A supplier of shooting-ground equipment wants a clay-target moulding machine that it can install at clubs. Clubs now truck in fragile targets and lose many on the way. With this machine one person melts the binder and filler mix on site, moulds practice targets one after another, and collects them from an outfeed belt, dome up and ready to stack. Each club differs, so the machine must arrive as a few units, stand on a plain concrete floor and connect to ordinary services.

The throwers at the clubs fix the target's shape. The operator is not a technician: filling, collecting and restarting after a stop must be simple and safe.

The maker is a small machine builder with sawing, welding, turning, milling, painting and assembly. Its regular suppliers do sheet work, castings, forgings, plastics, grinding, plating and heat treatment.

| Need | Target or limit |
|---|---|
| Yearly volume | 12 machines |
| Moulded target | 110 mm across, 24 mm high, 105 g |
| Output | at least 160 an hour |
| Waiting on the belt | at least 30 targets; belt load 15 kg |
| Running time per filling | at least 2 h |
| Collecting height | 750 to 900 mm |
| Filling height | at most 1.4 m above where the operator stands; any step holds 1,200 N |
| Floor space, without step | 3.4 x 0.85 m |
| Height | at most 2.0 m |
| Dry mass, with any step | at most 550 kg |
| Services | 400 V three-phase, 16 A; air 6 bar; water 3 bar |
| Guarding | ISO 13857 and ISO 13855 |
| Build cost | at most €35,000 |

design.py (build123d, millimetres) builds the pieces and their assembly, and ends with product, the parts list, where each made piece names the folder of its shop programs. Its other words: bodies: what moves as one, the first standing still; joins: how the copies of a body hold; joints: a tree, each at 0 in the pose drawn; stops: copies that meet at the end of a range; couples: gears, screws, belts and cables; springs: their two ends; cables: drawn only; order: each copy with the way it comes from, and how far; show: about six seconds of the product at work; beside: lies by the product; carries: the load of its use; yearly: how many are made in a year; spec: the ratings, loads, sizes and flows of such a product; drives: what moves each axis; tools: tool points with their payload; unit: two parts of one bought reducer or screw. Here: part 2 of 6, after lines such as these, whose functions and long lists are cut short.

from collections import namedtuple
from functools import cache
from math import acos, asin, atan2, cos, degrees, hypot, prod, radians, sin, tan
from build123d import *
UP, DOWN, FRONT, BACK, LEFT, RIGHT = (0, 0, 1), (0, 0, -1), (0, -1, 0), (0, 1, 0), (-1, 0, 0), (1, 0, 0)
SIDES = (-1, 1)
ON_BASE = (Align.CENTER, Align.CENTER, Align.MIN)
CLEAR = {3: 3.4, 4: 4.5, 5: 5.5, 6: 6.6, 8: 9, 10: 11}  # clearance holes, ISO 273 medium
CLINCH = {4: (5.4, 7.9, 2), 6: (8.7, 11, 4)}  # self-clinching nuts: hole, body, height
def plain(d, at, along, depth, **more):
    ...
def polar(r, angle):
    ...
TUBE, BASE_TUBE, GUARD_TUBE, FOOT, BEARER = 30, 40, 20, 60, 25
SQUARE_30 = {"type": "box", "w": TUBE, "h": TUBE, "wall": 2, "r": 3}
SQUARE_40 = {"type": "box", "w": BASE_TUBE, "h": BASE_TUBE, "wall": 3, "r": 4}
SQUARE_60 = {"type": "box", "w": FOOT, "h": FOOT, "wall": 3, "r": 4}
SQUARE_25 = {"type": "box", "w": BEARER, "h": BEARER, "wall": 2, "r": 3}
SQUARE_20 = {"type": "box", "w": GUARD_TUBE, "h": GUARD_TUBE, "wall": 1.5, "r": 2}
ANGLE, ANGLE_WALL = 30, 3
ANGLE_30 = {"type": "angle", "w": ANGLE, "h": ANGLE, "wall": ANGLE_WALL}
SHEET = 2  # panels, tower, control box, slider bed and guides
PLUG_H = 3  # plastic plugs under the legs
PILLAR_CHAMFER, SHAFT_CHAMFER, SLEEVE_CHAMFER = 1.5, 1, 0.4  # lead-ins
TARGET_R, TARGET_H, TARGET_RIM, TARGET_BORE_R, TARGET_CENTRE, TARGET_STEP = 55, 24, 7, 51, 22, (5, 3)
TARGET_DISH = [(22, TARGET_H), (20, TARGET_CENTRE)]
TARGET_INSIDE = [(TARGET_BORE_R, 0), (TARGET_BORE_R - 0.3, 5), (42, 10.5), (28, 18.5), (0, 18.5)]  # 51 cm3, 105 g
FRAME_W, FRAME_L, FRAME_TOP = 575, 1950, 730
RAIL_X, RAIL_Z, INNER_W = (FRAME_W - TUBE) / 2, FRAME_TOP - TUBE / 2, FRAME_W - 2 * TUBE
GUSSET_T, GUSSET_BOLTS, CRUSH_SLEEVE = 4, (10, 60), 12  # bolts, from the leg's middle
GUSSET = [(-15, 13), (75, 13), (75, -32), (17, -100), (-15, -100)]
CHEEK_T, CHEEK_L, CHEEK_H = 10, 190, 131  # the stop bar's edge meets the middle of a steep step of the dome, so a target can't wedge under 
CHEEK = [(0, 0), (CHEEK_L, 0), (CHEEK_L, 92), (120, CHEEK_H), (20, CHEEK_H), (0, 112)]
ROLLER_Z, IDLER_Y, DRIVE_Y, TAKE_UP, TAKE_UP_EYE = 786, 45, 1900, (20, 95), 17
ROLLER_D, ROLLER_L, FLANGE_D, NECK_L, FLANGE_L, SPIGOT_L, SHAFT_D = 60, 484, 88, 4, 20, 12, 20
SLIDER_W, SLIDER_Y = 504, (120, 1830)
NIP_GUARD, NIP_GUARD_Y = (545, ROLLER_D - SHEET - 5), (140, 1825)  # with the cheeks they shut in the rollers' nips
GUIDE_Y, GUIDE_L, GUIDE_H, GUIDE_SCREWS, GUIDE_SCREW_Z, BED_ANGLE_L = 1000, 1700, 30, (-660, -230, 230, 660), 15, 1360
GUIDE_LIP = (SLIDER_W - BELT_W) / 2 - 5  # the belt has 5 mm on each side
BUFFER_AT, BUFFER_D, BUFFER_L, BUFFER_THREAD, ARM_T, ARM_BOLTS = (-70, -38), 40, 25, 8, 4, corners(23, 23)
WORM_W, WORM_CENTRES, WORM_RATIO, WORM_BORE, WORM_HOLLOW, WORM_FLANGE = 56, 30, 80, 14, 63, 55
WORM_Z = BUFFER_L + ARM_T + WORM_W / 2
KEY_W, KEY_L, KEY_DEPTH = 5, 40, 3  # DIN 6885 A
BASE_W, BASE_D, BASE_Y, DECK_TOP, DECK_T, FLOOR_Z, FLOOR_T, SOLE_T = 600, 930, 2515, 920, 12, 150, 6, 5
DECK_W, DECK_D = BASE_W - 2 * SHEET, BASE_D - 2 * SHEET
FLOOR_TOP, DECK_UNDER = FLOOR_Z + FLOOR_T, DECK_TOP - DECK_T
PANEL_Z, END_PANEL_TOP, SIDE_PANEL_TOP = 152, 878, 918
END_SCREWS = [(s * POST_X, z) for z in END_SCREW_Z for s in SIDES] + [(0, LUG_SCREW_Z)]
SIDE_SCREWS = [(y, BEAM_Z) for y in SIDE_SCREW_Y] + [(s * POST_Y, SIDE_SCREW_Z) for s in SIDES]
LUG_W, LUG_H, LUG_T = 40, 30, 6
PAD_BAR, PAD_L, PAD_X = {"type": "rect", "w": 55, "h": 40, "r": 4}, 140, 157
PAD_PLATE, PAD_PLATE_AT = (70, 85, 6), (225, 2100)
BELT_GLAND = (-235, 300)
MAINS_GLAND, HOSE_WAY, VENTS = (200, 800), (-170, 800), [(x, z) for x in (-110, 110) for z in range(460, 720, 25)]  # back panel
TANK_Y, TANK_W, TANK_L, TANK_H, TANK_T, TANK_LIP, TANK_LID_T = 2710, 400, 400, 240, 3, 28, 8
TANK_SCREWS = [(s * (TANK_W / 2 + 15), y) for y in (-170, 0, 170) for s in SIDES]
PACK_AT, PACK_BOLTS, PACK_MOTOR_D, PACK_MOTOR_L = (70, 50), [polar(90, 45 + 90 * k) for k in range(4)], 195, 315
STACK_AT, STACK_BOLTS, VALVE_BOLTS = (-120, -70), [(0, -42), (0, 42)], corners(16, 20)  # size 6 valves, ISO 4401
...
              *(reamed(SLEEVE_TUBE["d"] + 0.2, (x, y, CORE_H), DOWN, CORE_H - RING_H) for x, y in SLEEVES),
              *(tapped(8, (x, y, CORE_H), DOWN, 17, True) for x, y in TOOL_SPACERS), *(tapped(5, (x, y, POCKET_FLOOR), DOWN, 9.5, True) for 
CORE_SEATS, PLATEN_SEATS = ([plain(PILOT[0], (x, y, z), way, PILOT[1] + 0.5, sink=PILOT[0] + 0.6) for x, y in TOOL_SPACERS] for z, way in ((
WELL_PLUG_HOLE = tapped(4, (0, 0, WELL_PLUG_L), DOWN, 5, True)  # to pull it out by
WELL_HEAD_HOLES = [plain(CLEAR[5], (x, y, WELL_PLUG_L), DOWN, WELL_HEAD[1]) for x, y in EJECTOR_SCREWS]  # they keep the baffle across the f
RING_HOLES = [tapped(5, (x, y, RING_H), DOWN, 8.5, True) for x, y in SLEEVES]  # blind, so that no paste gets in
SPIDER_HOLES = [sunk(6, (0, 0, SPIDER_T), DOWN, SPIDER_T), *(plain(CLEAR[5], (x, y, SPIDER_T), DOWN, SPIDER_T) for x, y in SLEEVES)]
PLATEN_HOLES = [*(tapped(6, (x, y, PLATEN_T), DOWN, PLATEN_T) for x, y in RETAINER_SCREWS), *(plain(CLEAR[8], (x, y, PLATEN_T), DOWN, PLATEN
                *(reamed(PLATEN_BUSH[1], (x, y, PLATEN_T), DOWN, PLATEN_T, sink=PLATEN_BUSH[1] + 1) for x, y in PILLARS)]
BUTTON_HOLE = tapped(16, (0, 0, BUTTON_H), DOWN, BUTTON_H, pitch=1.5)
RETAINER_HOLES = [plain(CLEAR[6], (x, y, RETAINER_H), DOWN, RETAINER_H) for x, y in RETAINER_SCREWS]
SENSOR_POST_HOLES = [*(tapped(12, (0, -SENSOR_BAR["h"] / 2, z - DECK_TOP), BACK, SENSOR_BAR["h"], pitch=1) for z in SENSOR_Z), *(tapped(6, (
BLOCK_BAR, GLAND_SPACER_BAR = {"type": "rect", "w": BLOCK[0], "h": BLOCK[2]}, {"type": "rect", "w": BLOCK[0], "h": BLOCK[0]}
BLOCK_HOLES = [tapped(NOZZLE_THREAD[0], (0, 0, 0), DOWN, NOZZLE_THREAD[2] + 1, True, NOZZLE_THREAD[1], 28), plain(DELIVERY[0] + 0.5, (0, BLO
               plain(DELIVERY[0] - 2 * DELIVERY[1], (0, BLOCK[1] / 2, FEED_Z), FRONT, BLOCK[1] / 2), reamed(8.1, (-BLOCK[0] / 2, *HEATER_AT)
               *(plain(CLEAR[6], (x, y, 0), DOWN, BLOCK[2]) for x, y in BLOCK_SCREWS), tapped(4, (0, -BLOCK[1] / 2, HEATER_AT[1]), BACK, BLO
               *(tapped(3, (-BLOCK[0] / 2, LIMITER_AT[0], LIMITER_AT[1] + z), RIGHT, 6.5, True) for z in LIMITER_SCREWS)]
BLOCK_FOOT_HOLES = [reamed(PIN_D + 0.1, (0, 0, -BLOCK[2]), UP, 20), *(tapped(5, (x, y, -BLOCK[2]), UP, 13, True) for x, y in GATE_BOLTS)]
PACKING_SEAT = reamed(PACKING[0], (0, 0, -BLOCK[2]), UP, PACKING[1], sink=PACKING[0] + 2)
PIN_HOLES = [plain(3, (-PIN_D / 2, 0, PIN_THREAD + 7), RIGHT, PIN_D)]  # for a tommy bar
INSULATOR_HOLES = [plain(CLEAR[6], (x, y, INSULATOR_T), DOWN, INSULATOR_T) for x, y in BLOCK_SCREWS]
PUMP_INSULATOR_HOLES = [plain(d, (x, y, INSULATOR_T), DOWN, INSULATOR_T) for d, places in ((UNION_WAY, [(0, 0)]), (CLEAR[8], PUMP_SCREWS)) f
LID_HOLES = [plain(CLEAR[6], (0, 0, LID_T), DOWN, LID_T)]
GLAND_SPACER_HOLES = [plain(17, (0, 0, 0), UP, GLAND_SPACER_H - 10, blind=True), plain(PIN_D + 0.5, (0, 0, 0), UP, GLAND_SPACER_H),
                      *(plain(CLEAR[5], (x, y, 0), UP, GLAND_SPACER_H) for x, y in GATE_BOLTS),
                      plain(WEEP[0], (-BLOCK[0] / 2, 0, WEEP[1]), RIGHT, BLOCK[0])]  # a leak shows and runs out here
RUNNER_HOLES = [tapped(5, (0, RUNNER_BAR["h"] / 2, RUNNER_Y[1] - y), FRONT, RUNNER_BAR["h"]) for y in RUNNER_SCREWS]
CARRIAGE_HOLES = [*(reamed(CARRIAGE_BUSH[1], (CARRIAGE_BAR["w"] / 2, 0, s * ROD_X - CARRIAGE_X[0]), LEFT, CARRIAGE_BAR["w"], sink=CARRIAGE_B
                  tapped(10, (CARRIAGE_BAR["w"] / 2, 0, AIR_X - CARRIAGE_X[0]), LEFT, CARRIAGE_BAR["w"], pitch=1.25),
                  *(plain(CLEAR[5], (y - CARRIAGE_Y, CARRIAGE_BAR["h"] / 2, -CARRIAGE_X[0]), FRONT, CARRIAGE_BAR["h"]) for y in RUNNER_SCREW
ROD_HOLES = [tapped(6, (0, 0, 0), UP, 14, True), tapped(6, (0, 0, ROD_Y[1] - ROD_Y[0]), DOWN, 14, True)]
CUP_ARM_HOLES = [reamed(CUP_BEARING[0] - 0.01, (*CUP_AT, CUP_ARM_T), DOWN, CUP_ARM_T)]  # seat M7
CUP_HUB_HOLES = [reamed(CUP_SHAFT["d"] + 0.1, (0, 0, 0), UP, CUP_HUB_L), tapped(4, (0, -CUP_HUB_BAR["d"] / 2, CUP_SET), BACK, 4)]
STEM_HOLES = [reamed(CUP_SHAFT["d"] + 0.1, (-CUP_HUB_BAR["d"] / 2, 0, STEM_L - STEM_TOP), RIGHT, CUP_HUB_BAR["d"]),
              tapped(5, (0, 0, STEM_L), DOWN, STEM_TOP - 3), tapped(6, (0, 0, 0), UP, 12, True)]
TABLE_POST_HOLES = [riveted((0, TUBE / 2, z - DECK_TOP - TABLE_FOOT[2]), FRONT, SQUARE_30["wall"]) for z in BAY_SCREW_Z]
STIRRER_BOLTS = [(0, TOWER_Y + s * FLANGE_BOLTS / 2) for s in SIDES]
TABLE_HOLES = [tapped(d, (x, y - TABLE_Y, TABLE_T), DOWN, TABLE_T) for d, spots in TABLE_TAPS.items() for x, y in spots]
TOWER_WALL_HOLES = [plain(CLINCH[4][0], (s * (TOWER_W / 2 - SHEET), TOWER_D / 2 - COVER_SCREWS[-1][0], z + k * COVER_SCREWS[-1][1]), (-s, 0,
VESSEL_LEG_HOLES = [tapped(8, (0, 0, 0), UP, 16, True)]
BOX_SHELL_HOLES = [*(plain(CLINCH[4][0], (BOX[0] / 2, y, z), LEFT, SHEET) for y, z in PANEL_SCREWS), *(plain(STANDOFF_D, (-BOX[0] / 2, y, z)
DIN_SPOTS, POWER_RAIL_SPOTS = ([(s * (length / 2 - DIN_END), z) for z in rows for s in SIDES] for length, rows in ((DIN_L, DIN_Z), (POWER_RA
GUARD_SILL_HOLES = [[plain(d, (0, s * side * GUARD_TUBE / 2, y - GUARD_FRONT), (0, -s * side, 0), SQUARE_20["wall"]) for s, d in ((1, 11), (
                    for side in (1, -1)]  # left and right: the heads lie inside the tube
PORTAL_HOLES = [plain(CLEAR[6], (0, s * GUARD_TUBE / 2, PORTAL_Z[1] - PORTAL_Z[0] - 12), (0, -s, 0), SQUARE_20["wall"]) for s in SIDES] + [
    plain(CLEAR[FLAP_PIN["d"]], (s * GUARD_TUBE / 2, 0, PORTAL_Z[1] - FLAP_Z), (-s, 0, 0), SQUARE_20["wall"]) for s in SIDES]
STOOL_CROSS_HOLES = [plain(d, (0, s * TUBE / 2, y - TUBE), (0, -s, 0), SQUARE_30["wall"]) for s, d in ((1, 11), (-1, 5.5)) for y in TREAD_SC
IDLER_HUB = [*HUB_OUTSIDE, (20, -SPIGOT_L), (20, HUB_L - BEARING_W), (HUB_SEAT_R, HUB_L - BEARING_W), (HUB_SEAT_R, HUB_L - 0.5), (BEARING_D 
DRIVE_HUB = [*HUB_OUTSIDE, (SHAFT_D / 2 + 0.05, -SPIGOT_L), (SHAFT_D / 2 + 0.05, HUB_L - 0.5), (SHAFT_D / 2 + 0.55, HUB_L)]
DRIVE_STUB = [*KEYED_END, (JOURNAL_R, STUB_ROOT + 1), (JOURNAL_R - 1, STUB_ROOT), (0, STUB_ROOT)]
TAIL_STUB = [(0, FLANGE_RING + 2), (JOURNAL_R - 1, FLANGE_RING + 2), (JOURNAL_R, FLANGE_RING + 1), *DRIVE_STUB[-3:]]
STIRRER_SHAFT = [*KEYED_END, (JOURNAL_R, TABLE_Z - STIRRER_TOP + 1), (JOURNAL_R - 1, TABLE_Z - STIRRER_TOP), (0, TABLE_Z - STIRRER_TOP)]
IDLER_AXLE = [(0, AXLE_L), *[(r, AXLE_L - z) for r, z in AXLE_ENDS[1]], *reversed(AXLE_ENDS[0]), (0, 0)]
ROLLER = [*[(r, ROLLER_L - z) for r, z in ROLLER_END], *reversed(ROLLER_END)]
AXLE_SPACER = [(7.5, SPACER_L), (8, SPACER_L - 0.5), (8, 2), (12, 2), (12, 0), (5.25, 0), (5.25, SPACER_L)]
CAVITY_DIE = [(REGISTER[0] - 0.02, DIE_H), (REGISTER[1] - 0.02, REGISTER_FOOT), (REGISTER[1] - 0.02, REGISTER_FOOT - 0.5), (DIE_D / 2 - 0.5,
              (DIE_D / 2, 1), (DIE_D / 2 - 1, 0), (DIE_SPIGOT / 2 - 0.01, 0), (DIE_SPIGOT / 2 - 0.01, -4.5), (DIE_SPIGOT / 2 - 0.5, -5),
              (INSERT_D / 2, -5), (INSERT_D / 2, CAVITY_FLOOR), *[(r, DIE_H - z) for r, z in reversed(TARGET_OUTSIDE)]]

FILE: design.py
GATE_INSERT = [*[(r, TARGET_H - z) for r, z in reversed(TARGET_DISH)], (INSERT_D / 2 + 0.035, 0), (INSERT_D / 2 + 0.035, 0.5 - INSERT_L), (INSERT_D / 2 - 0.5, -INSERT_L),
               (NOZZLE_D / 2 + 1, -INSERT_L), (NOZZLE_D / 2 + 1, SOCKET_Z - NOZZLE_TIP), (SOCKET_D / 2 + 0.4, SOCKET_Z - NOZZLE_TIP), (SOCKET_D / 2, SOCKET_Z - NOZZLE_TIP + 0.4),
               (SOCKET_D / 2, SOCKET_Z), (GATE_MOUTH / 2, SOCKET_Z), (GATE_D / 2, SEAT_TOP), (GATE_D / 2, TARGET_H - TARGET_CENTRE)]
CORE = [(DIE_D / 2 - 1, CORE_H), (DIE_D / 2, CORE_H - 1), (DIE_D / 2, RING_H + 1), (DIE_D / 2 - 1, RING_H), (TARGET_BORE_R, RING_H), *[(r, -z) for r, z in TARGET_INSIDE],
        (0, WELL_Z), (WELL_D / 2, WELL_Z), (WELL_D / 2, POCKET_FLOOR - 1.5), (WELL_D / 2 + 0.6, POCKET_FLOOR), (POCKET_D / 2, POCKET_FLOOR), (POCKET_D / 2, CORE_H - 0.5), (POCKET_D / 2 + 0.5, CORE_H)]
WELL_PLUG_R, WELL_GROOVE_R, WELL_GROOVE = WELL_D / 2 - 0.05, WELL_D / 2 - O_GROOVE[1], [WELL_GROOVE_Z + s * O_GROOVE[0] / 2 for s in SIDES]
WELL_PLUG = [(0, WELL_PLUG_L), (WELL_HEAD[0] / 2, WELL_PLUG_L), (WELL_HEAD[0] / 2, WELL_PLUG_L - WELL_HEAD[1]), (WELL_PLUG_R, WELL_PLUG_L - WELL_HEAD[1]), (WELL_PLUG_R, WELL_GROOVE[1]),
             (WELL_GROOVE_R, WELL_GROOVE[1]), (WELL_GROOVE_R, WELL_GROOVE[0]), (WELL_PLUG_R, WELL_GROOVE[0]), (WELL_PLUG_R, 1), (WELL_PLUG_R - 0.5, 0), (0, 0)]
STRIPPER_RING = [(DIE_D / 2 - 1, RING_H), (DIE_D / 2, RING_H - 1), (DIE_D / 2, 0.5 - REGISTER[2]), (DIE_D / 2 - 0.5, -REGISTER[2]), (REGISTER[1], -REGISTER[2]), (REGISTER[0], 0),
                 (TARGET_BORE_R + 0.05, 0), (TARGET_BORE_R + 0.05, RING_H - 0.6), (TARGET_BORE_R + 0.65, RING_H)]
SPACER_END = [(4.25, -PILOT[1]), (PILOT[0] / 2 - 0.5, -PILOT[1]), (PILOT[0] / 2 - 0.025, 0.5 - PILOT[1]), (PILOT[0] / 2 - 0.025, 0), (TOOL_SPACER_D / 2, 0)]
TOOL_SPACER = [*[(r, PLATEN_Z - CORE_H - z) for r, z in SPACER_END], *reversed(SPACER_END)]
ROD_BUTTON = [(0, BUTTON_H), (BUTTON_D / 2 - 0.5, BUTTON_H), (BUTTON_D / 2, BUTTON_H - 0.5), (BUTTON_D / 2, BUTTON_FLANGE[1]), (BUTTON_FLANGE[0] / 2, BUTTON_FLANGE[1]),
              (BUTTON_FLANGE[0] / 2, 0.5), (BUTTON_FLANGE[0] / 2 - 0.5, 0), (0, 0)]
RECESS_R, RECESS_H = BUTTON_FLANGE[0] / 2 + ROD_FLOAT[0], BUTTON_FLANGE[1] + ROD_FLOAT[1]
RETAINER = [(RETAINER_D / 2 - 1, RETAINER_H), (RETAINER_D / 2, RETAINER_H - 1), (RETAINER_D / 2, 0.5), (RETAINER_D / 2 - 0.5, 0), (RECESS_R + 0.5, 0), (RECESS_R, 0.5), (RECESS_R, RECESS_H),
            (BUTTON_D / 2 + ROD_FLOAT[0], RECESS_H), (BUTTON_D / 2 + ROD_FLOAT[0], RETAINER_H)]
GATE_PIN = [(0, PIN_L), (GATE_D / 2 - 0.3, PIN_L), (GATE_D / 2 - 0.02, PIN_L - 0.3), *[(r, PIN_L - PIN_TIP - (r - GATE_D / 2) * SEAT_SLOPE) for r in (GATE_D / 2 - 0.02, PIN_D / 2)],
            (PIN_D / 2, 1), (PIN_D / 2 - 1, 0), (0, 0)]
NOZZLE_RELIEF = (8.8, 3)  # radius and width behind the thread
NOZZLE = [(SOCKET_D / 2 - 0.3, NOZZLE_L), (SOCKET_D / 2 - 0.02, NOZZLE_L - 0.3), (SOCKET_D / 2 - 0.02, NOZZLE_L - NOZZLE_TIP), (NOZZLE_D / 2, NOZZLE_L - NOZZLE_TIP - 1),
          (NOZZLE_D / 2, INSULATOR_T), (NOZZLE_COLLAR / 2, INSULATOR_T), (NOZZLE_COLLAR / 2, 0), (NOZZLE_THREAD[0] / 2, 0),
          (NOZZLE_THREAD[0] / 2, 1 - NOZZLE_THREAD[2]), (NOZZLE_THREAD[0] / 2 - 1, -NOZZLE_THREAD[2]), (NOZZLE_BORE / 2, -NOZZLE_THREAD[2]), (NOZZLE_BORE / 2, NOZZLE_L)]
GLAND_R, GLAND_BORE_R, GLAND_SEAT_Z = GLAND_TUBE["d"] / 2, GLAND_TUBE["d"] / 2 - GLAND_TUBE["wall"], GLAND_L - GLAND_BUSH[2]
STIRRER_GLAND = [(GLAND_R, GLAND_L), (GLAND_R, 0), (GLAND_BORE_R, 0), (GLAND_BORE_R, GLAND_SEAT_Z), (GLAND_BUSH[1] / 2, GLAND_SEAT_Z), (GLAND_BUSH[1] / 2, GLAND_L - 0.5), (GLAND_BUSH[1] / 2 + 0.5, GLAND_L)]
BELL_R, CAP_SPIGOT_R = BELL_TUBE["d"] / 2, BELL_TUBE["d"] / 2 - BELL_TUBE["wall"] - 0.1
STIRRER_CAP = [(BELL_R - 6, CAP_H), (BELL_R, CAP_H - 6), (BELL_R, 0), (CAP_SPIGOT_R, 0), (CAP_SPIGOT_R, -4), (CAP_SPIGOT_R - 1, -5), (SHAFT_D / 2 + 0.05, -5), (SHAFT_D / 2 + 0.05, CAP_H)]


# ==== Features that many pieces share

def at(x, y, z, axis=UP, across=None):
    """A place whose z points along axis and whose x along across."""
    return Location(Plane((x, y, z), across or (BACK if abs(axis[0]) == 1 else UP if axis[0] else RIGHT), axis))


def on_slope(x, y, z):
    return tuple((SLIDE * Pos(x, y, z)).position)


UPHILL, DOWNHILL, OFF_SLOPE = (0, *polar(1, SLOPE)), (0, *polar(-1, SLOPE)), (0, *polar(1, SLOPE + 90))


def round_bar(d, start, length, axis=UP, mode=Mode.ADD):
    with Locations(at(*start, axis)):
        Cylinder(d / 2, length, align=ON_BASE, mode=mode)


def hollow(d, start, length, axis=UP):
    round_bar(d, start, length, axis, Mode.SUBTRACT)


def block(x, y, z, mode=Mode.ADD):
    """A box between the pairs x, y and z."""
    with Locations((sum(x) / 2, sum(y) / 2, sum(z) / 2)):
        Box(x[1] - x[0], y[1] - y[0], z[1] - z[0], mode=mode)


def drill(holes):
    """Each hole to its depth, with the core hole under a thread, the drill's point and the countersink."""
    tools = []
    for h in holes:
        r, core, deep = h.d / 2, round(h.d - h.pitch, 1) / 2 if h.pitch else h.d / 2, max(h.drilled, h.depth)
        mouth = [(h.sink / 2, -0.01), (h.sink / 2, 0), (r, h.sink / 2 - r)] if h.sink else [(r, -1)]
        below = [(core, h.depth), (core, deep)] if deep > h.depth else []
        half = [(0, mouth[0][1]), *mouth, (r, h.depth), *below, (0, deep + core * tan(radians(31)) * h.blind)]
        tools.append(at(*h.at, h.along) * Solid.revolve(Face(Wire.make_polygon([(x, 0, z) for x, z in half])), 360, Axis.Z))
    if tools:
        add(tools, mode=Mode.SUBTRACT)


def section(stock):
    with BuildSketch() as sketch:
        kind, wall = stock["type"], stock.get("wall", 0)
        if kind in ("round", "tube"):
            Circle(stock["d"] / 2)
            if wall:
                Circle(stock["d"] / 2 - wall, mode=Mode.SUBTRACT)
        elif kind == "hex":
            RegularPolygon(stock["af"] / 2, 6, major_radius=False)
        elif kind == "angle":
            Polygon((0, 0), (stock["w"], 0), (stock["w"], wall), (wall, wall), (wall, stock["h"]), (0, stock["h"]), align=None)
        elif "r" in stock:
            RectangleRounded(stock["w"], stock["h"], stock["r"])
            if wall:
                RectangleRounded(stock["w"] - 2 * wall, stock["h"] - 2 * wall, stock["r"] - wall, mode=Mode.SUBTRACT)
        else:
            Rectangle(stock["w"], stock["h"])
    return sketch.sketch

def sawn(stock, length, holes=(), mitres=0):
    """A length of stock along z. One mitre lies at z = 0, a second at the far end; the long side is +x."""
    with BuildPart() as bar:
        extrude(section(stock), length)
        if mitres:
            split(bisect_by=Plane((0, 0, stock["w"] / 2), z_dir=(1, 0, 1)))
        if mitres == 2:
            split(bisect_by=Plane((0, 0, length - stock["w"] / 2), z_dir=(1, 0, -1)))
        drill(holes)
    return bar.part


def plate(width, height, thickness, cut=(), holes=(), radius=0):
    """A rectangular blank on z = 0, with round cut-outs (x, y, d) and drilled holes."""
    with BuildPart() as blank:
        with BuildSketch():
            RectangleRounded(width, height, radius) if radius else Rectangle(width, height)
            cut_outs(cut)
        extrude(amount=thickness)
        drill(holes)
    return blank.part


def cut_outs(circles):
    for d in {d for _, _, d in circles}:
        with Locations(*[(x, y) for x, y, size in circles if size == d]):
            Circle(d / 2, mode=Mode.SUBTRACT)


def sized(spots, d):
    return [(x, y, d) for x, y in spots]


def lined(ways):
    """The holes for the grommets of these ways."""
    return [(x, y, d + 2 * GROMMET_WALL) for x, y, d in ways]


def folded(line, thickness):
    """The section of a folded sheet about its middle line; the inside radius is one thickness."""
    points = [Vector(p) for p in line]
    ways = [(b - a).normalized() for a, b in zip(points, points[1:])]
    normals = [Vector(-w.Y, w.X) for w in ways]
    offsets = [normals[0], *((a + b) / (1 + a.dot(b)) for a, b in zip(normals, normals[1:])), normals[-1]]
    left, right = ([p + n * side * thickness / 2 for p, n in zip(points, offsets)] for side in (1, -1))
    with BuildSketch() as sketch:
        Polygon(*right, *reversed(left), align=None)
        for k in range(1, len(points) - 1):
            inner, outer = (left[k], right[k]) if ways[k - 1].cross(ways[k]).Z > 0 else (right[k], left[k])
            fillet(sketch.vertices().sort_by_distance(outer)[0], 2 * thickness)
            fillet(sketch.vertices().sort_by_distance(inner)[0], thickness)
    return sketch.sketch


def half_section(points):
    return Face(Wire.make_polygon([(r, 0, z) for r, z in points]))


def turned(points, holes=()):
    with BuildPart() as piece:
        revolve(half_section(points), Axis.Z)
        drill(holes)
    return piece.part


def chamfered(stock, length, edge, holes=()):
    """A length of round stock along z, faced and chamfered at both ends."""
    with BuildPart() as bar:
        extrude(section(stock), length)
        chamfer(bar.edges().filter_by(GeomType.CIRCLE).group_by(SortBy.RADIUS)[-1], edge)
        drill(holes)
    return bar.part


def bent(points, d, radius, wall=0):
    """Wire or tube along a line with round corners."""
    with BuildPart() as piece:
        with BuildLine() as path:
            FilletPolyline(*points, radius=radius)
        with BuildSketch(Plane(points[0], z_dir=Vector(points[1]) - Vector(points[0]))):
            Circle(d / 2)
            if wall:
                Circle(d / 2 - wall, mode=Mode.SUBTRACT)
        sweep(path=path.wire())
    return piece.part


def keyed_shaft(points):
    """A shaft whose end takes the worm wheel, its key and its end screw."""
    with BuildPart() as shaft:
        revolve(half_section(points), Axis.Z)
        with BuildSketch(Plane((WORM_BORE / 2 - KEY_DEPTH, 0, WORM_Z), UP, RIGHT)):
            SlotOverall(KEY_L, KEY_W)
        extrude(amount=KEY_W, mode=Mode.SUBTRACT)
        drill([SHAFT_END_HOLE])
    return shaft.part


# ==== Conveyor

def make_rail():
    return sawn(SQUARE_30, FRAME_L, RAIL_HOLES, mitres=2)


def make_end_tie():
    return sawn(SQUARE_30, FRAME_W, mitres=2)


def make_cross_tie():
    return sawn(SQUARE_30, INNER_W)


def make_leg():
    return sawn(SQUARE_30, FRAME_TOP - TUBE - PLUG_H)


def make_gusset():
    with BuildPart() as gusset:
        with BuildSketch() as outline:
            Polygon(*reversed(GUSSET), align=None)
            fillet(outline.vertices(), 3)
            cut_outs([(y, 0, CLEAR[8]) for y in GUSSET_BOLTS])
        extrude(amount=GUSSET_T)
    return gusset.part


def make_front_cheek():
    with BuildPart() as cheek:
        with BuildSketch() as outline:
            Polygon(*CHEEK, align=None)
            fillet(outline.vertices().filter_by(lambda v: v.Y > 0), 5)
            with Locations((sum(TAKE_UP) / 2, ROLLER_Z - FRAME_TOP)):
                SlotCenterToCenter(TAKE_UP[1] - TAKE_UP[0], CLEAR[10], mode=Mode.SUBTRACT)
            cut_outs([(TAKE_UP[1], ROLLER_Z - FRAME_TOP, TAKE_UP_EYE)])
        extrude(amount=CHEEK_T)
        drill(FRONT_CHEEK_HOLES)
    return cheek.part


def make_rear_cheek():
    with BuildPart() as cheek:
        with BuildSketch() as outline:
            Polygon(*[(-y, z) for y, z in reversed(CHEEK)], align=None)
            fillet(outline.vertices().filter_by(lambda v: v.Y > 0), 5)
            SlotCenterPoint((0, REAR_SHAFT[1]), REAR_SHAFT, SHAFT_D + 4, mode=Mode.SUBTRACT)  # the welded roller slides out backward
        extrude(amount=CHEEK_T)
        drill(REAR_CHEEK_HOLES)
    return cheek.part


def make_bearer():
    return sawn(SQUARE_25, FRAME_W, BEARER_HOLES)


def make_slider_bed():
    return plate(SLIDER_W, SLIDER_Y[1] - SLIDER_Y[0], SHEET, radius=3)


def make_nip_guard():
    return plate(*NIP_GUARD, SHEET, radius=3)


def make_bed_angle():
    return sawn(ANGLE_30, BED_ANGLE_L, BED_ANGLE_HOLES)


def make_guide():
    with BuildPart() as guide:
        extrude(Plane.XZ * folded([(-GUIDE_LIP, SHEET / 2), (-SHEET / 2, SHEET / 2), (-SHEET / 2, GUIDE_H)], SHEET), GUIDE_L / 2, both=True)
        drill([plain(CLEAR[4], (0, y, GUIDE_SCREW_Z), LEFT, SHEET) for y in GUIDE_SCREWS])
    return guide.part


def make_stop_bar():
    with BuildPart() as bar:
        extrude(section(ANGLE_30), FRAME_W)
        for z in (0, FRAME_W - CHEEK_T - 1):  # the hanging leg clears the cheeks
            block((0, ANGLE_WALL), (ANGLE_WALL, ANGLE), (z, z + CHEEK_T + 1), Mode.SUBTRACT)
        drill(STOP_BAR_HOLES)
    return bar.part


def make_roller_tube():
    return turned(ROLLER)


def make_idler_hub():
    return turned(IDLER_HUB)


def make_drive_hub():
    return turned(DRIVE_HUB)


def make_idler_axle():
    return turned(IDLER_AXLE, AXLE_HOLES)


def make_axle_spacer():
    return turned(AXLE_SPACER)


def make_drive_stub():
    return keyed_shaft(DRIVE_STUB)


def make_tail_stub():
    return turned(TAIL_STUB)


def make_torque_arm():
    with BuildPart() as arm:
        with BuildSketch():
            Circle(41)
            SlotCenterPoint(tuple(v / 2 for v in BUFFER_AT), BUFFER_AT, 22)
            with Locations(BUFFER_AT):
                Circle(BUFFER_D / 2 - 3)
            cut_outs([(0, 0, 30), *sized(ARM_BOLTS, CLEAR[6]), (*BUFFER_AT, CLEAR[BUFFER_THREAD])])
        extrude(amount=ARM_T)
    return arm.part


# ==== Base and oil tank

def make_sole():
    return plate(FOOT, FOOT, SOLE_T, radius=SQUARE_60["r"])


def make_foot():
    return sawn(SQUARE_60, FLOOR_Z - SOLE_T)


def make_cross_sill():
    return sawn(SQUARE_40, BASE_W - 2 * FOOT)


def make_side_sill():
    return sawn(SQUARE_40, BASE_D - 2 * FOOT)


def make_floor_plate():
    return plate(DECK_W, DECK_D, FLOOR_T, holes=FLOOR_HOLES)


def make_upright():
    return sawn(SQUARE_40, DECK_UNDER - BASE_TUBE - FLOOR_TOP, UPRIGHT_HOLES)


def make_cross_beam():
    return sawn(SQUARE_40, DECK_W)


def make_side_beam():
    return sawn(SQUARE_40, SIDE_BEAM_L, SIDE_BEAM_HOLES)


def make_middle_beam():
    return sawn(SQUARE_40, DECK_W - 2 * BASE_TUBE)


def make_panel_lug():
    return plate(LUG_W, LUG_H, LUG_T, holes=LUG_HOLES)


def make_deck():
    ways = [(0, PRESS_Y, DIE_D + 2), (0, FEED_Y, UNION_WAY), *[(x, PRESS_Y + y, PILLAR_BAR["d"] + 2) for x, y in PILLARS], *lined(DECK_WAYS + DECK_BOX_WAYS)]
    with BuildPart() as deck:
        with BuildSketch():
            Rectangle(DECK_W, DECK_D)
            cut_outs([(x, y - BASE_Y, d) for x, y, d in ways])
            with Locations(*[(s * COLUMN_X, PRESS_Y - BASE_Y) for s in SIDES]):
                RectangleRounded(COLUMN_BAR["w"] + 2, COLUMN_BAR["h"] + 2, COLUMN_BAR["r"], mode=Mode.SUBTRACT)
        extrude(amount=DECK_T)
        drill(DECK_HOLES)
    return deck.part


def make_pad():
    return sawn(PAD_BAR, PAD_L, PAD_HOLES)


def make_pad_plate():
    return plate(*PAD_PLATE, radius=5)


END_PANEL_Z, SIDE_PANEL_Z = (PANEL_Z + END_PANEL_TOP) / 2, (PANEL_Z + SIDE_PANEL_TOP) / 2


def make_front_panel():
    return plate(DECK_W, END_PANEL_TOP - PANEL_Z, SHEET, [(x, z - END_PANEL_Z, d) for x, z, d in [*sized(END_SCREWS, CLEAR[6]), (*BELT_GLAND, 16.5)]], radius=2)


def make_back_panel():
    with BuildPart() as panel:
        with BuildSketch():
            RectangleRounded(DECK_W, END_PANEL_TOP - PANEL_Z, 2)
            cut_outs([(x, z - END_PANEL_Z, d) for x, z, d in [*sized(END_SCREWS, CLEAR[6]), (*MAINS_GLAND, 16.5), *lined([(*HOSE_WAY, HOSE_WAY_D)])]])
            with Locations(*[(x, z - END_PANEL_Z) for x, z in VENTS]):
                SlotOverall(180, 7, mode=Mode.SUBTRACT)
        extrude(amount=SHEET)
    return panel.part


def make_side_panel():
    return plate(BASE_D, SIDE_PANEL_TOP - PANEL_Z, SHEET, [(y, z - SIDE_PANEL_Z, CLEAR[6]) for y, z in SIDE_SCREWS], radius=2)


def make_tank_tray():
    wall, top = (TANK_W - TANK_T) / 2, TANK_H - TANK_T / 2
    half = [(wall, TANK_T / 2), (wall, top), (TANK_W / 2 + TANK_LIP, top)]
    with BuildPart() as tray:
        extrude(Plane.XZ * folded([*[(-x, z) for x, z in reversed(half)], *half], TANK_T), TANK_L / 2, both=True)
        drill([plain(CLINCH[6][0], (x, y, TANK_H), DOWN, TANK_T) for x, y in TANK_SCREWS])
    return tray.part


def make_tank_end():
    return plate(TANK_W, TANK_H, TANK_T)


def make_tank_lug():
    return plate(LUG_W, LUG_H, LUG_T, [(0, 0, CLEAR[6])])


def make_tank_lid():
    return plate(TANK_W + 2 * TANK_LIP, TANK_L + 2 * TANK_T, TANK_LID_T, [(*PACK_AT, 130), (*STACK_AT, 44), *sized(TANK_SCREWS, CLEAR[6])], TANK_LID_HOLES, 5)


# ==== Press and dies

def make_bed():
    with BuildPart() as bed:
        block((-BED_W / 2, BED_W / 2), BED_Y, (-BED_T, 0))
        hollow(DIE_SPIGOT, (0, 0, 0), BED_T, DOWN)
        drill(BED_HOLES)
        drill(BED_DOWEL_HOLES + PILLAR_SEATS)
        drill(BED_EDGE_HOLES)
    return bed.part


def make_column():
    return sawn(COLUMN_BAR, COLUMN_L, COLUMN_HOLES)


def make_crown():
    with BuildPart() as crown:
        Box(*CROWN, align=ON_BASE)
        hollow(RAM_SPIGOT, (0, 0, 0), CROWN[2])
        drill(CROWN_HOLES + CROWN_FACE_HOLES)
    return crown.part


def make_guide_pillar():
    return chamfered(PILLAR_BAR, PILLAR_L, PILLAR_CHAMFER)


def make_cavity_die():
    grooves = [(WATER_R, WATER_W, WATER_DEPTH), *[((d + O_CORD) / 2, *O_GROOVE) for d in O_RINGS]]
    with BuildPart() as die:
        revolve(half_section(CAVITY_DIE), Axis.Z)
        for r, width, depth in grooves:
            with BuildSketch():
                Circle(r + width / 2)
                Circle(r - width / 2, mode=Mode.SUBTRACT)
            extrude(amount=depth, mode=Mode.SUBTRACT)
        for start, depth in VENT_STEPS:
            with BuildSketch(Plane.XY.offset(DIE_H)):
                for angle in VENT_ANGLES:
                    SlotCenterPoint(polar(DIE_D / 2, angle), polar(start, angle), VENT[0])
            extrude(amount=-depth, mode=Mode.SUBTRACT)
        drill(DIE_HOLES)
    return die.part


def make_gate_insert():
    return turned(GATE_INSERT)


def make_core():
    with BuildPart() as core:
        revolve(half_section(CORE), Axis.Z)
        drill(CORE_HOLES)
        drill(CORE_SEATS)
    return core.part


def make_well_plug():
    return turned(WELL_PLUG, [WELL_PLUG_HOLE, *WELL_HEAD_HOLES])


def make_well_baffle():
    return plate(*BAFFLE, SHEET)


def make_stripper_ring():
    return turned(STRIPPER_RING, RING_HOLES)


def make_stripper_sleeve():
    return chamfered(SLEEVE_TUBE, SPIDER_Z - RING_H, SLEEVE_CHAMFER)


def make_return_spring():
    return sawn({"type": "tube", "d": SPRING_D, "wall": SPRING_WIRE}, SPRING_L)


def make_spider():
    with BuildPart() as spider:
        with BuildSketch():
            Circle(18)
            for x, y in SLEEVES:
                SlotCenterPoint((x / 2, y / 2), (x, y), 16)
        extrude(amount=SPIDER_T)
        drill(SPIDER_HOLES)
    return spider.part


def make_tool_spacer():
    return turned(TOOL_SPACER)


def make_platen():
    ear_x, ear_y = PILLARS[1]
    with BuildPart() as platen:
        with BuildSketch():
            Circle(PLATEN_R + 2)
            Polygon((-PLATEN_R, 0), (PLATEN_R, 0), (ear_x + PLATEN_EAR, ear_y), (-ear_x - PLATEN_EAR, ear_y), align=None)
            with Locations((0, ear_y)):
                SlotCenterToCenter(2 * ear_x, 2 * PLATEN_EAR)
        extrude(amount=PLATEN_T)
        drill(PLATEN_HOLES)
        drill(PLATEN_SEATS)
    return platen.part


def make_rod_button():
    with BuildPart() as button:
        revolve(half_section(ROD_BUTTON), Axis.Z)
        with Locations(*[(s * (BUTTON_FLATS + BUTTON_D) / 2, 0, RETAINER_H) for s in SIDES]):
            Box(BUTTON_D, BUTTON_D, BUTTON_H, align=ON_BASE, mode=Mode.SUBTRACT)
        drill([BUTTON_HOLE])
    return button.part


def make_retainer():
    return turned(RETAINER, RETAINER_HOLES)


def make_sensor_post():
    return sawn(SENSOR_BAR, SENSOR_POST_L, SENSOR_POST_HOLES)


# ==== Gate valve and feed

def make_gate_block():
    with BuildPart() as body:
        block((-BLOCK[0] / 2, BLOCK[0] / 2), (-BLOCK[1] / 2, BLOCK[1] / 2), (-BLOCK[2], 0))
        for hole in [*BLOCK_HOLES, *BLOCK_FOOT_HOLES, PACKING_SEAT]:
            drill([hole])
    return body.part

def make_nozzle():
    with BuildPart() as nozzle:
        revolve(half_section(NOZZLE), Axis.Z)
        Box(NOZZLE_FLATS, 2 * NOZZLE_COLLAR, 3 * NOZZLE_L, mode=Mode.INTERSECT)
        r, width = NOZZLE_RELIEF
        revolve(half_section([(r, 0), (NOZZLE_THREAD[0], 0), (NOZZLE_THREAD[0], -width), (r, -width)]), Axis.Z, mode=Mode.SUBTRACT)
    return nozzle.part


def make_gate_pin():
    return turned(GATE_PIN, PIN_HOLES)


def make_insulator():
    with BuildPart() as insulator:
        Box(BLOCK[0], BLOCK[1], INSULATOR_T, align=ON_BASE)
        hollow(NOZZLE_WAY, (0, 0, 0), INSULATOR_T)
        block((-LEAD_GROOVE / 2, LEAD_GROOVE / 2), (-BLOCK[1], 0), (INSULATOR_T - LEAD_GROOVE, INSULATOR_T), Mode.SUBTRACT)  # way for the nozzle heater's lead
        drill(INSULATOR_HOLES)
    return insulator.part


def make_pump_insulator():
    return disc(PUMP_D, INSULATOR_T, holes=PUMP_INSULATOR_HOLES)


def make_gland_spacer():
    return sawn(GLAND_SPACER_BAR, GLAND_SPACER_H, GLAND_SPACER_HOLES)


VALVE_TOP = VESSEL_Z - OUTLET_L
DELIVERY_LINE = [(0, y, z - DECK_TOP) for y, z in ((0, DECK_TOP + INSULATOR_T - UNION_L + UNION_SOCKET), (0, LOOP_Z), (-LOOP_W, LOOP_Z), (-LOOP_W, BLOCK_TOP + FEED_Z),
                                                    (PRESS_Y + BLOCK[1] / 2 - PIPE_SOCKET - FEED_Y, BLOCK_TOP + FEED_Z))]
SUCTION_LINE = [(0, PUMP_INLET_Y + UNION_L - UNION_SOCKET, PUMP_INLET_Z), (0, SUCTION_Y - FEED_Y, PUMP_INLET_Z), (0, SUCTION_Y - FEED_Y, VALVE_TOP - VALVE_L + UNION_SOCKET - DECK_TOP)]


def make_delivery_pipe():
    return bent(DELIVERY_LINE, DELIVERY[0], DELIVERY[2], DELIVERY[1])


def make_suction_pipe():
    return bent(SUCTION_LINE, SUCTION[0], SUCTION[2], SUCTION[1])


def make_coupling_guard():
    return sawn(COUPLING_GUARD, TABLE_TOP - REDUCER_L - (DECK_TOP + PUMP_H - PUMP_NECK) - COUPLING_GUARD_PLAY)


# ==== Tray, chute and cup

def trough(drop, wall):
    """Floor and flared walls, drop below the tray's own."""
    x, z = TRAY_FLOOR / 2 + drop * tan(radians(TRAY_FLARE / 2)), -THIN / 2 - drop
    out, up = polar(wall, TRAY_FLARE)
    return Plane.XZ * folded([(-x - out, z + up), (-x, z), (x, z), (x + out, z + up)], THIN)


def make_tray():
    with BuildPart() as tray:
        extrude(trough(0, TRAY_WALL), TRAY_L, dir=BACK)
        hollow(JIG_HOLE[1], (0, JIG_HOLE[0], 0), THIN, DOWN)  # it locates the tray while the runner's two ends are welded on from below
    return tray.part


def make_chute():
    way = RUNNER_BAR["w"] / 2 + 1
    with BuildPart() as chute:
        extrude(trough(THIN + CHUTE_GAP, TRAY_WALL - 2), CHUTE_L, dir=BACK)
        block((-way, way), (RUNNER_Y[0] - 3, CHUTE_L), (-10, 0), Mode.SUBTRACT)
    return chute.part


def make_runner():
    return sawn(RUNNER_BAR, RUNNER_Y[1] - RUNNER_Y[0], RUNNER_HOLES)


def make_carriage():
    return sawn(CARRIAGE_BAR, CARRIAGE_X[1] - CARRIAGE_X[0], CARRIAGE_HOLES)


def make_guide_rod():
    return chamfered(ROD_BAR, ROD_Y[1] - ROD_Y[0], SHAFT_CHAMFER, ROD_HOLES)


def bracket_heel(y):
    """Where the middle of a bracket that stands square to the slope at y meets its foot."""
    return LIP[1] + y / cos(radians(SLOPE)) - (DECK_TOP + BRACKET_T / 2 - LIP[2]) * tan(radians(SLOPE))


def bracket(y, top, x, screws, holes):
    """A foot on the deck and a leg square to the slope; holes: (x, d) on the rods' level."""
    origin = Vector(0, bracket_heel(y), DECK_TOP)
    tip = Vector(on_slope(0, y, top)) - origin
    with BuildPart() as piece:
        extrude(Plane.YZ.offset(x[0]) * folded([(screws[0][1] + 15 - origin.Y, BRACKET_T / 2), (0, BRACKET_T / 2), (tip.Y, tip.Z)], BRACKET_T), x[1] - x[0], dir=RIGHT)
        drill([plain(CLEAR[6], (u, v - origin.Y, 0), UP, BRACKET_T) for u, v in screws])
        drill([plain(d, tuple(Vector(on_slope(u, y - BRACKET_T / 2, ROD_Z)) - origin), UPHILL, BRACKET_T) for u, d in holes])
    return piece.part


FRONT_LEG_Y, REAR_LEG_Y = ROD_Y[0] - BRACKET_T / 2, ROD_Y[1] + BRACKET_T / 2


def make_chute_bracket():
    blank = bracket(FRONT_LEG_Y, HORN_TOP, (-BRACKET_W / 2, BRACKET_W / 2), FRONT_BRACKET_SCREWS, [(s * ROD_X, CLEAR[6]) for s in SIDES])
    leg = Plane(Vector(on_slope(0, FRONT_LEG_Y, 0)) - (0, bracket_heel(FRONT_LEG_Y), DECK_TOP), RIGHT, DOWNHILL)
    depth = 2 * THIN + CHUTE_GAP + CRADLE_GAP
    floor = TRAY_FLOOR / 2 + (depth - THIN / 2) * tan(radians(TRAY_FLARE / 2))
    cradle = [(floor, -depth), (HORN_X, (HORN_X - floor) * tan(radians(TRAY_FLARE)) - depth), (HORN_X, HORN_TOP + 1)]
    with BuildPart() as piece:
        add(blank)
        with BuildSketch(leg):
            Polygon(*cradle, *[(-x, z) for x, z in reversed(cradle)], align=None)
            with Locations(FLAP_SWITCH_AT):
                Circle(FLAP_SWITCH_D / 2 + 0.15)
        extrude(amount=BRACKET_T, both=True, mode=Mode.SUBTRACT)
    return piece.part


def make_rod_bracket():
    return bracket(REAR_LEG_Y, -10, (-100, -64), ROD_BRACKET_SCREWS, [(-ROD_X, CLEAR[6])])


def make_cylinder_bracket():
    return bracket(REAR_LEG_Y, -5, (64, 128), AIR_BRACKET_SCREWS, [(ROD_X, CLEAR[6]), (AIR_X, AIR_NOSE + 0.5)])


def make_cup_arm():
    with BuildPart() as arm:
        with BuildSketch() as outline:
            Polygon(*CUP_ARM, align=None)
            fillet(outline.vertices().group_by(Axis.X)[0], 7)
        extrude(amount=CUP_ARM_T)
        drill(CUP_ARM_HOLES)
    return arm.part


def make_chute_bar():
    return sawn(CHUTE_BAR, BRACKET_W)


def make_cup_stop():
    return sawn(CUP_SHAFT, BRACKET_W)


def make_cup_shaft():
    return chamfered(CUP_SHAFT, CUP_SHAFT_X[1] - CUP_SHAFT_X[0], SHAFT_CHAMFER)


def disc(d, thickness, cut=(), holes=()):
    with BuildPart() as blank:
        with BuildSketch():
            Circle(d / 2)
            cut_outs(cut)
        extrude(amount=thickness)
        drill(holes)
    return blank.part


def make_cup_floor():
    return disc(2 * CUP_R, CUP_T)


def make_cup_fence():
    def radial(angle):
        return Plane((0, 0, 0), (*polar(1, angle - 90), 0), (*polar(1, angle - 180), 0))

    r, half, (up, inward) = FENCE_R + THIN / 2, NOTCH_PITCH / 2, polar(*FENCE_LIP)
    rolled, root, tongue_w = FENCE_NOTCHES[-1] + half, FENCE_H - NOTCH[1], 2 * FENCE_R * tan(radians(half)) - NOTCH[0]
    folds = [polar(r, -rolled - 90), *(polar(r / cos(radians(half)), angle - 90) for angle in FENCE_NOTCHES), polar(r, rolled - 90)]
    with BuildPart() as fence:
        extrude(folded(folds, THIN), root, UP)
        for angle in FENCE_NOTCHES[1:]:
            extrude(radial(angle - half) * folded([(r, root), (r, FENCE_H), (r - inward, FENCE_H + up)], THIN), tongue_w / 2, both=True)
        for s in SIDES:
            with BuildSketch(radial(s * rolled)) as section, Locations((FENCE_R, 0)):
                Rectangle(THIN, FENCE_H, align=Align.MIN)
            revolve(axis=Axis.Z if s > 0 else -Axis.Z, revolution_arc=FENCE_ANGLE / 2 - rolled)
            extrude(section.sketch, s * tongue_w / 2)
    return fence.part


def make_cup_tab():
    return plate(*TAB)


def make_cup_hub():
    return sawn(CUP_HUB_BAR, CUP_HUB_L, CUP_HUB_HOLES)


def make_weight_stem():
    return sawn(CUP_HUB_BAR, STEM_L, STEM_HOLES)


# ==== Table, tower and vessel

def make_table_foot():
    return plate(*TABLE_FOOT, [(0, s * TABLE_FOOT_BOLT, CLEAR[8]) for s in SIDES], radius=3)


def make_table_post():
    return sawn(SQUARE_30, TABLE_Z - TUBE - DECK_TOP - TABLE_FOOT[2], TABLE_POST_HOLES)


def make_table_rail():
    return sawn(SQUARE_30, TABLE_D, mitres=2)


def make_table_tie():
    return sawn(SQUARE_30, TABLE_W, mitres=2)


def make_table_plate():
    ways = [(0, FEED_Y, REDUCER_D + 1), (0, TOWER_Y, SHAFT_D + 4), (0, SUCTION_Y, OUTLET_WAY), *lined(TABLE_WAYS), *sized(STIRRER_BOLTS, CLEAR[8]),
            *[(x, TOWER_Y + y, CLEAR[8]) for x, y in VESSEL_LEGS], *[(x, FEED_Y + y, CLEAR[8]) for x, y in FEED_BOLTS]]
    return plate(TABLE_W, TABLE_D, TABLE_T, [(x, y - TABLE_Y, d) for x, y, d in ways], TABLE_HOLES, 3)


def make_tower_wall():
    x = TOWER_W / 2 - 1.5 * SHEET
    with BuildPart() as wall:
        extrude(folded([(-x, TOWER_LIP), (-x, SHEET / 2), (x, SHEET / 2), (x, TOWER_LIP)], SHEET), TOWER_H, dir=UP)
        drill([plain(16.5, (PROBE_AT[0], 0, PROBE_AT[1] - TABLE_TOP), BACK, SHEET)] + TOWER_WALL_HOLES)
    return wall.part


def make_tower_foot():
    return plate(*TOWER_FOOT, [(s * TOWER_SCREW_X, 0, CLEAR[6]) for s in SIDES])


def make_tower_roof():
    steps = [k * GRID_PITCH for k in range(-4, 5)]
    with BuildPart() as roof:
        with BuildSketch():
            RectangleRounded(TOWER_W, TOWER_D, 3)
            with Locations(*[(x, y) for x in steps for y in steps if hypot(abs(x) + GRID_OPENING / 2, abs(y) + GRID_OPENING / 2) < VESSEL_D / 2 - 2 * SHEET]):
                Rectangle(GRID_OPENING, GRID_OPENING, mode=Mode.SUBTRACT)
        extrude(amount=ROOF_T)
    return roof.part


def make_tower_cover():
    return plate(TOWER_D - 4, TOWER_H / 2 - 1, SHEET, sized([*COVER_SCREWS, SEAM_SCREW], CLEAR[4]), radius=2)


def make_seam_strap():
    return plate(*SEAM_STRAP, SHEET, [(0, s * (TOWER_H / 4 - SEAM_SCREW[1]), CLINCH[4][0]) for s in SIDES])


def make_tower_lid():
    return plate(*LID, LID_T, holes=LID_HOLES, radius=5)


def make_vessel_floor():
    return disc(VESSEL_D, VESSEL_FLOOR_T, [(0, 0, GLAND_TUBE["d"] + 0.4), (0, SUCTION_Y - TOWER_Y, OUTLET_D + 0.4)])


PROBE_WAY = (PROBE_ANGLE, PROBE_AT[1] - VESSEL_Z - VESSEL_FLOOR_T, PROBE_BOSS[0] + 0.2)


def make_vessel_shell():
    angle, z, d = PROBE_WAY
    return sawn({"type": "tube", "d": VESSEL_D, "wall": SHEET}, VESSEL_H, [plain(d, (*polar(VESSEL_D / 2, angle), z), (*polar(-1, angle), 0), 2 * SHEET)])


def make_vessel_leg():
    return sawn(VESSEL_LEG_BAR, VESSEL_LEG_L, VESSEL_LEG_HOLES)


def make_stirrer_gland():
    return turned(STIRRER_GLAND)


def make_stirrer_shaft():
    return keyed_shaft(STIRRER_SHAFT)


def make_stirrer_cap():
    return turned(STIRRER_CAP)


def make_stirrer_bell():
    return sawn(BELL_TUBE, CAP_Z - PADDLE_Z[0])


def make_stirrer_blade():
    tip, band = PADDLE[0] / 2, PADDLE_BAND
    with BuildPart() as blade:
        with BuildSketch() as outline:
            Polygon((BELL_R, 0), (tip, 0), (tip, PADDLE[1]), (tip - band, PADDLE[1]), (tip - band, band), (BELL_R, band), align=None)
            fillet(outline.vertices().filter_by(lambda v: v.X > 2 * BELL_R), 12)
        extrude(amount=PADDLE_T)
    return blade.part


# ==== Control box

def make_box_shell():
    x, y = (BOX[0] - SHEET) / 2, (BOX[1] - SHEET) / 2
    lip = BOX[1] / 2 - BOX_LIP
    with BuildPart() as shell:
        extrude(folded([(x, lip), (x, y), (-x, y), (-x, -y), (x, -y), (x, -lip)], SHEET), BOX[2] / 2 - SHEET, both=True)
        drill(BOX_SHELL_HOLES)
        with BuildSketch(Plane.XZ.offset(-BOX[1] / 2)), Locations(*[(0, z) for z in BOX_VENTS]):
            SlotOverall(110, 4)
        extrude(amount=SHEET, mode=Mode.SUBTRACT)
    return shell.part


def make_box_floor():
    return plate(BOX[0], BOX[1], SHEET, sized(BOX_SCREWS, CLEAR[6]) + lined(sized(BOX_WAYS, BOX_WAY_D)), radius=2 * SHEET)


def make_box_roof():
    return plate(BOX[0], BOX[1], SHEET, lined([(*SOCKET_WAY, LEAD_WAY_D)]), radius=2 * SHEET)


def make_backplate():
    return plate(*BACKPLATE, SHEET, sized(BACKPLATE_SCREWS, CLEAR[4]) + sized(DIN_SPOTS, CLINCH[4][0]), radius=3)


def make_control_panel():
    with BuildPart() as panel:
        with BuildSketch():
            RectangleRounded(BOX[1], BOX[2], 4)
            cut_outs(sized(PANEL_SCREWS, CLEAR[4]) + sized(PANEL_DEVICES, 22.5))
            with Locations(*CONTROLLERS):
                Rectangle(45, 45, mode=Mode.SUBTRACT)  # IEC 61554, 48 x 48
        extrude(amount=SHEET)
    return panel.part


def make_post():
    return sawn(POST_TUBE, POST_L)


# ==== Guard

def make_guard_top_front():
    return sawn(SQUARE_20, GUARD_W, mitres=2)


def make_guard_top_side():
    return sawn(SQUARE_20, GUARD_D, mitres=1)


def make_guard_left_sill():
    return sawn(SQUARE_20, GUARD_D, GUARD_SILL_HOLES[0], mitres=1)


def make_guard_right_sill():
    return sawn(SQUARE_20, GUARD_D, GUARD_SILL_HOLES[1], mitres=1)


def make_guard_front_sill():
    return sawn(SQUARE_20, (GUARD_W - PORTAL_W) / 2, mitres=1)


def make_portal_post():
    return sawn(SQUARE_20, PORTAL_Z[1] - PORTAL_Z[0], PORTAL_HOLES, mitres=1)


def make_portal_lintel():
    return sawn(SQUARE_20, PORTAL_W, mitres=2)


UPRIGHT_WIRE = {"type": "round", "d": UPRIGHT_D}
HOOP_LINE = [(-WIRE_X, WIRE_LEG, 0), (-WIRE_X, 0, 0), (WIRE_X, 0, 0), (WIRE_X, WIRE_LEG, 0)]
CORNER_LINE = [(WIRE_END_X, 0, 0), *HOOP_LINE[2:]]


def make_long_wire():
    return sawn(UPRIGHT_WIRE, LONG_WIRE_L)


def make_short_wire():
    return sawn(UPRIGHT_WIRE, SHORT_WIRE_L)


def make_mesh_bar():
    return sawn(MESH_BAR, LONG_WIRE_L)


def make_hoop_wire():
    return bent(HOOP_LINE, WIRE_D, WIRE_R)


def make_corner_wire():
    return bent(CORNER_LINE, WIRE_D, WIRE_R)


def make_guard_roof():
    with BuildPart() as roof:
        with BuildSketch() as outline:
            with Locations((0, sum(GUARD_ROOF_Y) / 2)):
                Rectangle(GUARD_ROOF_W, GUARD_ROOF_Y[1] - GUARD_ROOF_Y[0])
            chamfer(outline.vertices().group_by(Axis.Y)[0], GUARD_ROOF_CORNER)
            Circle(RAM_WAY_D / 2, mode=Mode.SUBTRACT)
        extrude(amount=GUARD_ROOF_T)
    return roof.part


def make_guard_hood():
    top = GUARD_TOP - TABLE_TOP + HOOD_T / 2
    line = [(GUARD_ROOF_Y[1] - HOOD_LAP, top), (HOOD_WALL_Y, top), (HOOD_WALL_Y, HOOD_T / 2), (HOOD_WING_Y, HOOD_T / 2)]
    with BuildPart() as hood:
        extrude(Plane.YZ * folded(line, HOOD_T), HOOD_X, both=True)
        with BuildSketch() as plan:
            with Locations((0, line[0][0])):
                Rectangle(2 * HOOD_X, HOOD_WING_Y - line[0][0], align=(Align.CENTER, Align.MIN))
            with Locations((0, HOOD_FOOT_Y)):  # room for the feed motor
                RectangleRounded(2 * HOOD_WING_X, HOOD_WING_Y, HOOD_WING_R, align=(Align.CENTER, Align.MIN), mode=Mode.SUBTRACT)
            SlotCenterPoint((0, -RAM_WAY_D), (0, 0), RAM_WAY_D, mode=Mode.SUBTRACT)
            SlotCenterPoint((OIL_HOSE_X - OIL_HOSE_WAY_D, 0), (OIL_HOSE_X, 0), OIL_HOSE_WAY_D, mode=Mode.SUBTRACT)
            rows, left = plan.vertices().group_by(Axis.Y), plan.vertices().group_by(Axis.X)[0].sort_by(Axis.Y)
            fillet([*rows[0], *rows[-1], *left[1:-1]], HOOD_CORNER_R)
        extrude(amount=top + HOOD_T, mode=Mode.INTERSECT)
        drill([plain(HOOD_HOLE_D, (x, y, 0), UP, HOOD_T) for x, y in HOOD_SCREWS])
    return hood.part


def make_flap():
    half = [FLAP_TONGUE, FLAP_WING, (FLAP_W / 2, FLAP_WING[1]), (FLAP_W / 2, 0)]
    with BuildPart() as flap:
        with BuildSketch(Plane.XZ.offset(FLAP_EYE_R)) as outline:
            Polygon(*[(x, -length) for x, length in half], *[(-x, -length) for x, length in reversed(half)], align=None)
            fillet(outline.vertices().filter_by(lambda v: v.Y < -1), 2)
            cut_outs([(FLAP_SWITCH_AT[0], -length, CLEAR[4]) for length in FLAG_SCREWS])
        extrude(amount=FLAP_T)
        with BuildSketch(), Locations((0, -FLAP_EYE_R - FLAP_T / 2)):
            Rectangle(FLAP_W, FLAP_T)
        revolve(axis=-Axis.X, revolution_arc=FLAP_EYE)
    return flap.part


def make_flap_pin():
    return sawn(FLAP_PIN, FLAP_PIN_L)


def make_flap_flag():
    """Its lower leg is bent back to face the switch."""
    down, back = polar(FLAG_LEG, round(SLOPE + FLAP_LEAN))
    with BuildPart() as flag:
        extrude(Plane.YZ * folded([(-FLAG_T / 2, -FLAG_TOP), (-FLAG_T / 2, -FLAG_KNEE), (back - FLAG_T / 2, -FLAG_KNEE - down)], FLAG_T), FLAG_W / 2, both=True)
        drill([plain(CLEAR[4], (0, 0, -length), FRONT, FLAG_T) for length in FLAG_SCREWS])
    return flag.part

SKIRT_L = BAY_FRONT - 2 - SKIRT_Y
SKIRT_MID = SKIRT_Y + SKIRT_L / 2


def make_left_skirt():
    return plate(SKIRT_L, SKIRT_H, SKIRT_T, lined([(GUARD_SWITCH_Y - SKIRT_MID, GUARD_LEAD_Z - SKIRT_H / 2, LEAD_WAY_D)]))


def make_right_skirt():
    return plate(SKIRT_L, SKIRT_H, SKIRT_T)


def make_right_front_skirt():
    line = [(SKIRT_T / 2, SKIRT_H), (SKIRT_T / 2, SKIRT_T / 2), (SKIRT_FOOT, SKIRT_T / 2)]
    with BuildPart() as skirt:
        extrude(Plane.YZ.offset(FRONT_SKIRT_X[0]) * folded(line, SKIRT_T), FRONT_SKIRT_X[1] - FRONT_SKIRT_X[0], dir=RIGHT)
        with BuildSketch(), Locations((PAD_PLATE_AT[0], PAD_PLATE_AT[1] - SKIRT_Y)):  # room for the pad plate and its weld
            RectangleRounded(PAD_PLATE[0] + 2 * SKIRT_GAP, PAD_PLATE[1] + 2 * SKIRT_GAP, SKIRT_GAP)
        extrude(amount=SKIRT_T, mode=Mode.SUBTRACT)
        drill([plain(CLEAR[6], (x, y - SKIRT_Y, 0), UP, SKIRT_T) for x, y in SKIRT_SCREWS])
    return skirt.part


def make_left_front_skirt():
    right = make_right_front_skirt()
    with BuildPart() as skirt:
        mirror(right, Plane.YZ)
    return skirt.part


def bay_side(length, screws):
    """Its foot is screwed to the deck and its top flange to the table."""
    top = TABLE_TOP - DECK_TOP
    with BuildPart() as panel:
        extrude(Plane.XZ * folded([(BAY_FOOT_X + 11, SHEET / 2), (BAY_X, SHEET / 2), (BAY_X, top + SHEET / 2), (BAY_TOP_X - 6, top + SHEET / 2)], SHEET), length / 2, both=True)
        drill([plain(CLEAR[d], (x, y, z), UP, SHEET) for d, x, z in ((6, BAY_FOOT_X, 0), (4, BAY_TOP_X, top)) for y in screws])
    return panel.part


def make_left_bay_panel():
    return bay_side(*BAY_SIDES[-1])


def make_right_bay_panel():
    return bay_side(*BAY_SIDES[1])


def make_rear_bay_panel():
    x = BOX_FACE + 1.5 * SHEET
    with BuildPart() as panel:
        extrude(folded([(-BAY_X - SHEET / 2, SHEET / 2), (x, SHEET / 2), (x, BOX_AT[1] + BOX[1] / 2 + 2 - BAY_BACK)], SHEET), TABLE_TOP - BAY_Z, dir=UP)
        drill([plain(d, (u, 0, z - BAY_Z), BACK, SHEET) for u, z, d in sized(BAY_SCREWS, CLEAR[6]) + lined(sized(BAY_WAYS, BAY_WAY_D))])
    return panel.part


# ==== Stool

def make_stool_long_leg():
    return sawn(SQUARE_30, STOOL_HIGH - TUBE - PLUG_H)


def make_stool_short_leg():
    return sawn(SQUARE_30, STOOL_LOW - TUBE - PLUG_H)


def make_stool_post():
    return sawn(SQUARE_30, STOOL_HIGH - TUBE - STOOL_LOW)


def make_stool_top_rail():
    return sawn(SQUARE_30, STOOL_STEP)


def make_stool_low_rail():
    return sawn(SQUARE_30, STOOL_L - TUBE)


def make_stool_cross():
    return sawn(SQUARE_30, STOOL_W - 2 * TUBE, STOOL_CROSS_HOLES)


HIGH_TREAD = [(0, 0), (STOOL_STEP, 0), (STOOL_STEP, STOOL_W), (0, STOOL_W)]
NOTCH_X, NOTCH_Y, LOW_TREAD_L, ROUTER_R = STOOL_STEP - LOW_TREAD_X + 4, TUBE + 4, STOOL_L - LOW_TREAD_X, 7
LOW_TREAD = [(NOTCH_X, 0), (LOW_TREAD_L, 0), (LOW_TREAD_L, STOOL_W), (NOTCH_X, STOOL_W), (NOTCH_X, STOOL_W - NOTCH_Y), (0, STOOL_W - NOTCH_Y), (0, NOTCH_Y), (NOTCH_X, NOTCH_Y)]


def tread(outline, holes):
    with BuildPart() as board:
        with BuildSketch() as sketch:
            Polygon(*outline, align=None)
            fillet(sketch.vertices(), ROUTER_R)
        extrude(amount=TREAD_T)
        drill(holes)
    return board.part
